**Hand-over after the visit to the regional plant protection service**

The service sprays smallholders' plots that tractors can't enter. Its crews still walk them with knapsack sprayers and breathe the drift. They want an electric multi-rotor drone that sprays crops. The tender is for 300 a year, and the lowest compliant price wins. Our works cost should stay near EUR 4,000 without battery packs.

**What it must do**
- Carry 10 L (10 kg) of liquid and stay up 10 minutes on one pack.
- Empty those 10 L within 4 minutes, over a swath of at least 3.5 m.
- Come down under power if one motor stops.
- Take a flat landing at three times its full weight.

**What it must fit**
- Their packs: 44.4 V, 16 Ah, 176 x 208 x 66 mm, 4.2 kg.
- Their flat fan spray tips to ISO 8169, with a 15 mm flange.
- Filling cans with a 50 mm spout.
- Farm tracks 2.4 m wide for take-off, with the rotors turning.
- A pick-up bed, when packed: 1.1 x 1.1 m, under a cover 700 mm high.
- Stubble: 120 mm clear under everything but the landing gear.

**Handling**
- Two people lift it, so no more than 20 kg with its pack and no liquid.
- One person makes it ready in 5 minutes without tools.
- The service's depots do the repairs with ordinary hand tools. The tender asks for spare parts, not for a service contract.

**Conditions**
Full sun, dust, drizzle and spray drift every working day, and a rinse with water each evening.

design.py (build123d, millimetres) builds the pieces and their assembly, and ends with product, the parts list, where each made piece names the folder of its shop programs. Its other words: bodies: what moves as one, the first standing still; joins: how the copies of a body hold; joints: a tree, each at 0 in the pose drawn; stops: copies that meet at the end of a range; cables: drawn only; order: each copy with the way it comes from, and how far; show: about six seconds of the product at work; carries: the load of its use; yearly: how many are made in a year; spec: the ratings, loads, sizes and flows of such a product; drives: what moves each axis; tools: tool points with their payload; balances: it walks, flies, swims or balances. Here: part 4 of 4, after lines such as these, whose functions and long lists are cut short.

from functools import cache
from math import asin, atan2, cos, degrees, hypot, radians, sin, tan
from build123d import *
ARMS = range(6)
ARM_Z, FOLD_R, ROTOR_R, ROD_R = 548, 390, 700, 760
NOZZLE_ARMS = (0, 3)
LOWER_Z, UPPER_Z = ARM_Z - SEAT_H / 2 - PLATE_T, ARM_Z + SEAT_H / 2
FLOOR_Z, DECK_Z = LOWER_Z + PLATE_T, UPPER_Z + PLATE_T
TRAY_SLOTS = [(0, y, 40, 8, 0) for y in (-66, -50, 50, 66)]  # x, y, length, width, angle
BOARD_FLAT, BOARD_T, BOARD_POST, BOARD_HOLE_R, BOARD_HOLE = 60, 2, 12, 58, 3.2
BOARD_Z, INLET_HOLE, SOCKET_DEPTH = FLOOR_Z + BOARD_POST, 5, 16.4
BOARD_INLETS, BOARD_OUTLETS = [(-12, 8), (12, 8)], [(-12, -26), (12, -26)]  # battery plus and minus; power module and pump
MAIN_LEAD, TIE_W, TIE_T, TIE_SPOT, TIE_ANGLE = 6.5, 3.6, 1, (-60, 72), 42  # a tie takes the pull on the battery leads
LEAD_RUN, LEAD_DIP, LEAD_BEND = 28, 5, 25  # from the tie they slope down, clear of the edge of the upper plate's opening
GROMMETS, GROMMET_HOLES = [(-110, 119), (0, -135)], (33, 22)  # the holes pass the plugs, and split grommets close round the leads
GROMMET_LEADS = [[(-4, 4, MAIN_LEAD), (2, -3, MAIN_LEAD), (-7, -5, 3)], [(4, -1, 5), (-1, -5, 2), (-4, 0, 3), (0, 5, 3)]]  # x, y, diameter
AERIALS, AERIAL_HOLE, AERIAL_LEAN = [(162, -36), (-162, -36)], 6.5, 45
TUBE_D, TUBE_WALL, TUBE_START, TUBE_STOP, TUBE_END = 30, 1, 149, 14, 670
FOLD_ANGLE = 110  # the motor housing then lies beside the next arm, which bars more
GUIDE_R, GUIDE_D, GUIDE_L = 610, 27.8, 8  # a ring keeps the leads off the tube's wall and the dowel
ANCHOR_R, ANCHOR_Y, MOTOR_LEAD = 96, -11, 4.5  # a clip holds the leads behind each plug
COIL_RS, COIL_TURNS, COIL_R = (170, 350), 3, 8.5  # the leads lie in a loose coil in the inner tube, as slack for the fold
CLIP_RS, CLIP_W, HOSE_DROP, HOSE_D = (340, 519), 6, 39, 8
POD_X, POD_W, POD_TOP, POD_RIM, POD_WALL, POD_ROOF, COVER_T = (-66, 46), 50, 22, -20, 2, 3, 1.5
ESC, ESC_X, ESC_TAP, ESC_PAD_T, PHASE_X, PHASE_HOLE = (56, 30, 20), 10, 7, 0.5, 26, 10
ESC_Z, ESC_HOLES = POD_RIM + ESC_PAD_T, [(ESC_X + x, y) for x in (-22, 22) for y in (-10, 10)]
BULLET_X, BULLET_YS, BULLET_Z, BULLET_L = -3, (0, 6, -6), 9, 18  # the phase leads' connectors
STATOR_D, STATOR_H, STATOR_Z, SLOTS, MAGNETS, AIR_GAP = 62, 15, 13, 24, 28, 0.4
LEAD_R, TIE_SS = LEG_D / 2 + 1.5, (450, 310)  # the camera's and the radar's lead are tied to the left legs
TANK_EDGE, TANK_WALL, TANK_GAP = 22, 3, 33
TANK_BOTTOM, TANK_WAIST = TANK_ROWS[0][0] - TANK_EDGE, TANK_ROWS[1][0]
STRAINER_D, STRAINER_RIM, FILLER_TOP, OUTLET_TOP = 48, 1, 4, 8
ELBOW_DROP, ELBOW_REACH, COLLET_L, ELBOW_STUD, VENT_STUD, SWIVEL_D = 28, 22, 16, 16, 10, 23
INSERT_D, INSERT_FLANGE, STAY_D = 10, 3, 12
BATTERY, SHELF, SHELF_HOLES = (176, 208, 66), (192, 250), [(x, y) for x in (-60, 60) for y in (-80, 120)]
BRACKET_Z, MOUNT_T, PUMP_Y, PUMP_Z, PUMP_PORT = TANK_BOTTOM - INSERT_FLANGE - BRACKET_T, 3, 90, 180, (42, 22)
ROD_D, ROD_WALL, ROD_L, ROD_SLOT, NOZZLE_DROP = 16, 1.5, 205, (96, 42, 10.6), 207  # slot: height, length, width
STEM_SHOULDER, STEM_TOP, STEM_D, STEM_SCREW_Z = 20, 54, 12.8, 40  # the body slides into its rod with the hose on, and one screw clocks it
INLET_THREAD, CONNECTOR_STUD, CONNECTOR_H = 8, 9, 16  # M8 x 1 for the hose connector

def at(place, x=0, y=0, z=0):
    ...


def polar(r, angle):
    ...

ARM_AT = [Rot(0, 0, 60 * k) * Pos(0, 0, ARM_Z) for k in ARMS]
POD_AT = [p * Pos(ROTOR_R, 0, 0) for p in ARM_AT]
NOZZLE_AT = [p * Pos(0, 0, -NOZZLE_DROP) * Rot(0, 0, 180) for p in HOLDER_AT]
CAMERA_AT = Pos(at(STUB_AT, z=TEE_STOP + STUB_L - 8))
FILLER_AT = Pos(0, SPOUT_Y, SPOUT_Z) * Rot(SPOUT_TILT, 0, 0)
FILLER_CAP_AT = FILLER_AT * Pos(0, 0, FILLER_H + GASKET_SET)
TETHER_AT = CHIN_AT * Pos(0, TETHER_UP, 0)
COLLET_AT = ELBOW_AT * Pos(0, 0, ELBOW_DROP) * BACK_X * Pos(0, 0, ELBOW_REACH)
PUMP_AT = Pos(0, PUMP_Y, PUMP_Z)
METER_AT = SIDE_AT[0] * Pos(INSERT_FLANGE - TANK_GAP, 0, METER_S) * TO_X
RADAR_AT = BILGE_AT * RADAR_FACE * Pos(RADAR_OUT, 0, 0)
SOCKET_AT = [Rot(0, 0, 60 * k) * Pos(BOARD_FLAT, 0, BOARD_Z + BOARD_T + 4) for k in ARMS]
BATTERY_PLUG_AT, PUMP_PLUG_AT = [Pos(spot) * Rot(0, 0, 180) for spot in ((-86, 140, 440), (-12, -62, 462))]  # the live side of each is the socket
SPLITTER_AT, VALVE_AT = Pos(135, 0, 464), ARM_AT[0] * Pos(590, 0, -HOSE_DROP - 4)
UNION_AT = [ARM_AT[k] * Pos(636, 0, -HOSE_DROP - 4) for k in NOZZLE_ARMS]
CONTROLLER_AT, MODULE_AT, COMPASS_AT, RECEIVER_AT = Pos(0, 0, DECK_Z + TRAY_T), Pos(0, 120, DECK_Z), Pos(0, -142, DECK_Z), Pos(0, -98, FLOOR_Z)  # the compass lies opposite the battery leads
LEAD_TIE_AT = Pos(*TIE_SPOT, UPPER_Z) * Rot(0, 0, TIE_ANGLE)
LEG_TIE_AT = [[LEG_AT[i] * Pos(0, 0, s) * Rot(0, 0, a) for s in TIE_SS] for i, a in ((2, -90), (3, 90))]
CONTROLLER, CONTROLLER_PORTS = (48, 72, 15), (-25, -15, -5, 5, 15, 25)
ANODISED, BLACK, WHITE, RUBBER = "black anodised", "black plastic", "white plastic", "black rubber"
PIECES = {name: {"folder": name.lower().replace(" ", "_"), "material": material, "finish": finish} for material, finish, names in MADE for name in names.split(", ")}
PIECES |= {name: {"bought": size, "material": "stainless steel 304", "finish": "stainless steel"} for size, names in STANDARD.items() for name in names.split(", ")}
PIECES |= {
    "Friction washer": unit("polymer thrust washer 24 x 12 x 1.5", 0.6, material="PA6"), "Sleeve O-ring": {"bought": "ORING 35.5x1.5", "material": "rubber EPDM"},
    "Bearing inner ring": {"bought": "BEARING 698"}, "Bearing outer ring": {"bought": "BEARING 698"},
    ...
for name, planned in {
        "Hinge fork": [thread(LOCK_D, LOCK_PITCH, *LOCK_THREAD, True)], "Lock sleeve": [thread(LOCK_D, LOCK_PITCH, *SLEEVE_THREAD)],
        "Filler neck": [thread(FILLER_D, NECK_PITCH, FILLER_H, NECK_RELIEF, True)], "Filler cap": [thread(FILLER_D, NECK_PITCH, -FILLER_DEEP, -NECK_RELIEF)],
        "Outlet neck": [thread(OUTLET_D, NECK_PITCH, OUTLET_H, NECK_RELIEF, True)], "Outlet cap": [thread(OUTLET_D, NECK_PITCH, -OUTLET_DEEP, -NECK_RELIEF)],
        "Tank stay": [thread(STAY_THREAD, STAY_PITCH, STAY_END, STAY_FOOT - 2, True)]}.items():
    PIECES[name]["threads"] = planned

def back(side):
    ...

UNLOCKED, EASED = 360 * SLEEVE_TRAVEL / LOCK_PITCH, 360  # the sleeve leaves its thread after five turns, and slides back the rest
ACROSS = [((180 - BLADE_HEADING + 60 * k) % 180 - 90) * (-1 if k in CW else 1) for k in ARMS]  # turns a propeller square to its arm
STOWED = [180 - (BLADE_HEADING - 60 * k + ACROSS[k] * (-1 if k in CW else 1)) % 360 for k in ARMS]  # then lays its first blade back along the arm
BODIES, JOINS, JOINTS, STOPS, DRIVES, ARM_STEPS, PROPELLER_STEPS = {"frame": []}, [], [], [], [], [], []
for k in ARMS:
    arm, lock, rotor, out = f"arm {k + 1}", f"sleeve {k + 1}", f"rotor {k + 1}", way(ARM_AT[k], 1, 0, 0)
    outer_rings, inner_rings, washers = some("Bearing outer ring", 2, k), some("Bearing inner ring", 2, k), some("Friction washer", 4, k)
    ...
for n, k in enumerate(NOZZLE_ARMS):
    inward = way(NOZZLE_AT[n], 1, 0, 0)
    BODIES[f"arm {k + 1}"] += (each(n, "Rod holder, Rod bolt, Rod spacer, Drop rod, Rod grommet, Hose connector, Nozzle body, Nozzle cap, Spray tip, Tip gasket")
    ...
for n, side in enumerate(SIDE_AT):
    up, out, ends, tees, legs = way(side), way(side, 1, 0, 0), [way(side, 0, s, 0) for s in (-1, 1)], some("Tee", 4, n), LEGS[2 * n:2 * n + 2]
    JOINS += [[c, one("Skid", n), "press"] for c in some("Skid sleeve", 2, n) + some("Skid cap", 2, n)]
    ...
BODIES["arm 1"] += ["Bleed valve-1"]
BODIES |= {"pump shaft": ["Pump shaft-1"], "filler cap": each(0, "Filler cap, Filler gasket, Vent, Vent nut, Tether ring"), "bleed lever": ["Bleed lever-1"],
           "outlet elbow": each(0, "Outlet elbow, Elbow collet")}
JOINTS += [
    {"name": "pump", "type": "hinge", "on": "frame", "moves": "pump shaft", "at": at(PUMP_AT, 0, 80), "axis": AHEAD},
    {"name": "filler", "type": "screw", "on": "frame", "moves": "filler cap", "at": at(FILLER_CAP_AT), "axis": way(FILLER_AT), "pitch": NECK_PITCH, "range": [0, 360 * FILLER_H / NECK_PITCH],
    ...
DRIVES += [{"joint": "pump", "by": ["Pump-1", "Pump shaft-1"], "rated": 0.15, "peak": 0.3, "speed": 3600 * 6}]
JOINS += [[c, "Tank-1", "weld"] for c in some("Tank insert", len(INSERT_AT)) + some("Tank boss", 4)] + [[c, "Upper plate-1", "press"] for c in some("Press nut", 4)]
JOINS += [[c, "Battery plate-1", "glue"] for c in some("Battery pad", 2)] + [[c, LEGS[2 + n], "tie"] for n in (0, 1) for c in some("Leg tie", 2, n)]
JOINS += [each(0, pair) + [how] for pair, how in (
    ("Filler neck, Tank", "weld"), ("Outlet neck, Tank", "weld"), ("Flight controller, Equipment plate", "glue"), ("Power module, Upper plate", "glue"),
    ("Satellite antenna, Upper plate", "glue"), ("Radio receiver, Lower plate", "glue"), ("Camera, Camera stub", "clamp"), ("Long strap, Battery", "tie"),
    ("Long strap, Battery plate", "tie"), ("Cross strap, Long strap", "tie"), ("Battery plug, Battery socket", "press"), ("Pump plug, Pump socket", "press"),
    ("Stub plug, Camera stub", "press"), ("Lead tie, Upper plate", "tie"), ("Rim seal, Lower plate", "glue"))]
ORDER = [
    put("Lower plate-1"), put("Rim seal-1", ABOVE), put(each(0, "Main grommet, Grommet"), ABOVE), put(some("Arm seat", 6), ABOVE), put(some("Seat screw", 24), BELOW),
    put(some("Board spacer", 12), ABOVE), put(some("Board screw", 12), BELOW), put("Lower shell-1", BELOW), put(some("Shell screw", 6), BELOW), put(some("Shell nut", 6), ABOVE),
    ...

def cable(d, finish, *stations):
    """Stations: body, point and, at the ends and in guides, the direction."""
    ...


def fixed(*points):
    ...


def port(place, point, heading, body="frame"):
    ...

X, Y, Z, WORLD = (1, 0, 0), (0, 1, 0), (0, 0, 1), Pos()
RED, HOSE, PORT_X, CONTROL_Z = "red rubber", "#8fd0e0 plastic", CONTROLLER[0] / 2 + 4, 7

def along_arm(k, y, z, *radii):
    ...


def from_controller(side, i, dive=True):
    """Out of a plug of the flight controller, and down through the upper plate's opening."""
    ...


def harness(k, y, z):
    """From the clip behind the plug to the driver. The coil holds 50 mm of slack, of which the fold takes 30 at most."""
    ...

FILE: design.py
def through_grommet(i, lead, heading=(0, 0, -1)):
    x, y = (a + b for a, b in zip(GROMMETS[i], GROMMET_LEADS[i][lead]))
    return [port(WORLD, (x, y, z), heading) for z in (LOWER_Z - 4, FLOOR_Z + 4)[::heading[2]]]


# Rails: 44.4 V from the battery through the anti-spark plug and two 8 AWG leads to the power board, 86 A hovering; all six at full throttle would take 276 A,
#   so a throttle limit set in the flight controller must keep them within the pack's 240 A (16 Ah x 15C);
#   5 V 3 A and 12 V 2 A from the power module, which J9 of the board feeds, to the flight controller, which passes them on.
# Motors 1 to 6: J3 to J8, an XT60 plug and a 12 AWG pair inside the arm to the 80 A driver in the housing (46 A peak), then three phase leads with plugs;
#   a signal lead from the flight controller to each driver. They have no brakes or encoders.
# Pump: J10 behind a 5 A fuse, and a pulse lead from the flight controller. Flow meter, radar, camera, satellite antenna and radio: a lead each to the controller.
# Stop: a radio command cuts the drivers, and the battery plug isolates the craft.
BOARD_TOP, CABLES = BOARD_Z + BOARD_T, []
PUMP_WAY = [(-64, -38, 465), (-77, 2, 471), (-110, 52, 446), (-142, 54, 385), (-165, 80, 337), (-177, 126, 312), (-164, 146, 266), (-122, 152, 243), (-66, 166, 216)]

for k, (side, i) in enumerate(((1, 2), (1, 4), (-1, 4), (-1, 2), (-1, 1), (1, 1))):
    arm = f"arm {k + 1}"
    CABLES += [cable(MOTOR_LEAD, finish, port(SOCKET_AT[k], (12, s * 3.6, 0), X), *harness(k, s * MOTOR_LEAD / 2, 0)) for s, finish in ((1, RED), (-1, RUBBER))]
    CABLES += [cable(2, "grey rubber", *from_controller(side, i), port(ARM_AT[k], (70, 0, 5), (1, 0, -0.5)), *harness(k, 0, 2.5))]
    CABLES += [cable(11, "black fabric", *along_arm(k, 0, 0, COIL_RS[1], FOLD_R - TUBE_STOP, FOLD_R + TUBE_STOP, GUIDE_R + GUIDE_L))]  # braided sleeving over the three leads
    for y, a in zip(BULLET_YS, (0, 120, 240)):
        CABLES += [cable(3, RUBBER, port(POD_AT[k], (BULLET_X - 10, y, ESC_Z + ESC[2]), Z, arm), port(POD_AT[k], (BULLET_X, y, BULLET_Z), X, arm)),
                   cable(3, RUBBER, port(POD_AT[k], (BULLET_X + BULLET_L, y, BULLET_Z), X, arm),
                         *[port(POD_AT[k] * Pos(PHASE_X, 0, 0), (*polar(2, a), z), Z, arm) for z in (POD_TOP - POD_ROOF, POD_TOP + STATOR_Z - 3)])]
for lead, ((x, y), s, finish) in enumerate(zip(BOARD_INLETS, (1, -1), (RED, RUBBER))):
    CABLES += [
        cable(MAIN_LEAD, finish, port(WORLD, (-24 + 7 * s, BATTERY[1] / 2, 436), Y), port(BATTERY_PLUG_AT, (-26, -7 * s, 0), X)),
        cable(MAIN_LEAD, finish, port(BATTERY_PLUG_AT, (24, -7 * s, 0), X), port(WORLD, (-134, 132 + 7 * s, 471), (0.3, -0.3, 1)), *through_grommet(0, lead, Z),
              port(LEAD_TIE_AT, (-s * MAIN_LEAD / 2, 0, -MAIN_LEAD / 2), back(Y)),
              port(LEAD_TIE_AT, (-s * MAIN_LEAD / 2, -LEAD_RUN, -MAIN_LEAD / 2 - LEAD_DIP), back(Y)),
              port(Pos(x, y, BOARD_TOP) * Rot(0, 0, TIE_ANGLE), (0, LEAD_BEND, LEAD_BEND), back(Y)), port(WORLD, (x, y, BOARD_TOP), back(Z)))]
CABLES += [
    cable(4, RUBBER, port(WORLD, (*BOARD_OUTLETS[0], BOARD_TOP), Z), *fixed((-30, -42, 566), (-54, -36, 580), (-60, 0, 583), (-50, 100, 581)), port(MODULE_AT, (-26, 0, 7), X)),
    cable(3, RUBBER, *from_controller(1, 5, False), *fixed((44, 42, 582), (44, 104, 581)), port(MODULE_AT, (26, 0, 7), back(X))),
    cable(3, RUBBER, *from_controller(1, 0, False), *fixed((44, -42, 582), (44, -125, 579)), port(COMPASS_AT, (27, 0, 5), back(X))),
    cable(2, "grey rubber", *from_controller(-1, 0), *fixed((-32, -52, 556), (-16, -70, 540)), port(RECEIVER_AT, (-14, 15, 7), back(Y))),
    *[cable(2, RUBBER, port(RECEIVER_AT, (s * 25, 0, 5), (s, 0, 0)), *fixed((s * 90, -58, 530), (s * 140, -38, 536)), port(WORLD, (x - s * 7, y - 2, 537), (s, 0.3, 0)),
            port(WORLD, (x, y, LOWER_Z + 9), back(Z))) for s, (x, y) in zip((1, -1), AERIALS)],
    cable(5, RUBBER, port(WORLD, (*BOARD_OUTLETS[1], BOARD_TOP), Z), port(WORLD, (11, -46, 560), back(Y)), port(WORLD, (4, -115, 556), back(Y)),
          *through_grommet(1, 0), *fixed((5, -134, 498), (16, -112, 470), (26, -80, 463)), port(PUMP_PLUG_AT, (-16, 0, 0), X)),
    cable(5, RUBBER, port(PUMP_PLUG_AT, (12, 0, 0), X), *fixed(*PUMP_WAY), port(PUMP_AT, (-26, 80, 0), X)),
    cable(2, RUBBER, port(CONTROLLER_AT, (0, -CONTROLLER[1] / 2 - 4, CONTROL_Z), back(Y)), port(CONTROLLER_AT, (0, TRAY_SLOTS[1][1], -2), back(Z)),
          *fixed((0, -70, 558), (-1, -122, 553)), *through_grommet(1, 1), *fixed((-1, -138, 498), (-6, -112, 468), (-40, -72, 461)),
          *fixed(*[(x - 3, y + 2, z + 2) for x, y, z in PUMP_WAY]), port(PUMP_AT, (-26, 84, 0), X)),
    cable(3, RUBBER, *from_controller(-1, 3), *fixed((-66, 34, 556), (-103, 92, 546)), *through_grommet(0, 2),
          *[port(p, (LEAD_R, 0, 0), back(Z)) for p in LEG_TIE_AT[0]], port(RADAR_AT, (22, 0, 6), back(X))),
    cable(3, RUBBER, *from_controller(-1, 5), *fixed((-52, 14, 558), (-30, -66, 561), (-7, -116, 548)), *through_grommet(1, 2),
          *fixed((-22, -132, 503), (-108, -100, 486)),
          *[port(p, (LEAD_R, 0, 0), back(Z)) for p in LEG_TIE_AT[1]], *fixed((-214, -100, 200), (-208, -128, 178)), port(CAMERA_AT, (30, 12, -25), (0, -0.3, 1))),
    cable(3, RUBBER, *from_controller(1, 3), *fixed((49, -10, 557), (38, -40, 560), (8, -112, 546)), *through_grommet(1, 3),
          *fixed((24, -122, 498), (96, -48, 478), (140, -22, 420)), port(METER_AT, (-18, -11, 20), X))]

# Hoses: 12 mm from the tank through pump and flow meter to the tee, 8 mm from there to the nozzles
CABLES += [
    cable(12, HOSE, port(COLLET_AT, (0, 0, COLLET_L), Z, "outlet elbow"), port(WORLD, (-66, 46, 149), back(X)), port(WORLD, (-104, 79, 164), (0, 0.9, 0.43)), port(WORLD, (-66, 112, PUMP_Z), X),
          port(PUMP_AT, (-PUMP_PORT[0], PUMP_PORT[1], 0), X)),
    cable(12, HOSE, port(PUMP_AT, (*PUMP_PORT, 0), X), *fixed((112, 86, 196), (176, 26, 240)), port(METER_AT, (60, 0, 13), back(X)), port(METER_AT, (35, 0, 13), back(X))),
    cable(12, HOSE, port(METER_AT, (-35, 0, 13), back(X)), port(SPLITTER_AT, (0, 0, -28), Z)),
    cable(HOSE_D, HOSE, port(SPLITTER_AT, (24, 0, 0), X), *fixed((250, 0, 428), (287, 0, 456), (307, 0, 495)), *along_arm(0, 0, -HOSE_DROP, *CLIP_RS), port(VALVE_AT, (-21, 0, 0), X, "arm 1")),
    cable(HOSE_D, HOSE, port(VALVE_AT, (10, 0, 0), X, "arm 1"), port(UNION_AT[0], (-10, 0, 0), X, "arm 1")),
    cable(HOSE_D, HOSE, port(SPLITTER_AT, (-24, 0, 0), back(X)), *fixed((-95, 0, 464), (-215, 0, 484)), *along_arm(3, 0, -HOSE_DROP, *CLIP_RS), port(UNION_AT[1], (-21, 0, 0), X, "arm 4")),
    *[cable(HOSE_D, HOSE, port(UNION_AT[n], (21, 0, 0), X, f"arm {k + 1}"), *[port(NOZZLE_AT[n], point, heading, f"arm {k + 1}") for point, heading in (
        ((7, 0, STEM_SHOULDER + ROD_SLOT[0]), (-0.45, 0, -1)), ((0, 0, ROD_SLOT[0] - 10), back(Z)), ((0, 0, STEM_TOP + CONNECTOR_H), back(Z)))]) for n, k in enumerate(NOZZLE_ARMS)]]

# The filler cap's tether is shock cord; its ring turns freely under the breather's head
CABLES += [cable(5, RUBBER, port(FILLER_CAP_AT, (0, -SWIVEL_D / 2 - 9, FILLER_TOP + 3), back(Y)), port(FILLER_CAP_AT, (0, -44, FILLER_TOP + 3), back(Y)),
                 port(WORLD, (0, -334, 402), back(Z)), *fixed((0, -326, 369), (0, -309, 351)), port(TETHER_AT, (0, 15, INSERT_FLANGE + 3), back(Y)))]


def all_arms(name, value):
    return {name.format(k + 1): value[k] if isinstance(value, list) else value for k in ARMS}


product = {
    "name": "Agricultural spraying hexacopter drone",
    "yearly": 300,
    "pieces": PIECES, "bodies": BODIES, "joins": JOINS, "joints": JOINTS, "stops": STOPS, "drives": DRIVES, "order": ORDER,
    "cables": CABLES,
    "tools": [{"on": "Tank-1", "at": [0, 0, TANK_BOTTOM + TANK_WALL], "payload_kg": 10}],
    "carries": [{"on": ["Tank-1"], "newtons": 100}],
    "balances": True,
    "show": [
        {"move": all_arms("rotor {}", [1440 + a for a in ACROSS]) | {"pump": 1440}, "seconds": 3, "steady": True},
        {"move": all_arms("catch {}", EASED), "seconds": 0.3},
        {"move": all_arms("lock {}", UNLOCKED) | all_arms("blade {}a", STOWED) | all_arms("blade {}b", back(STOWED)), "seconds": 0.8},
        {"move": all_arms("fold {}", FOLD_ANGLE), "seconds": 1.2},
        {"move": all_arms("fold {}", 0), "seconds": 1.2},
        {"move": all_arms("lock {}", 0) | all_arms("blade {}a", 0) | all_arms("blade {}b", 0), "seconds": 0.8},
        {"move": all_arms("catch {}", 0), "seconds": 0.3}],
    "spec": {
        "grams": 18000,
        "volts": 44.4, "watts": 3840, "run_hours": 0.148, "use": "outdoor", "rpm": 4400,
        "flows": [{"of": "water", "bar": 0.02, "in": at(FILLER_AT, z=5), "out": at(COLLET_AT, z=COLLET_L - 2), "bore": 6},
                  {"of": "water", "bar": 3.5, "in": at(VALVE_AT, -18), "out": at(VALVE_AT, z=-74), "open": {"bleed": 90}, "shut": {"bleed": 0}, "bore": 3}]},
}
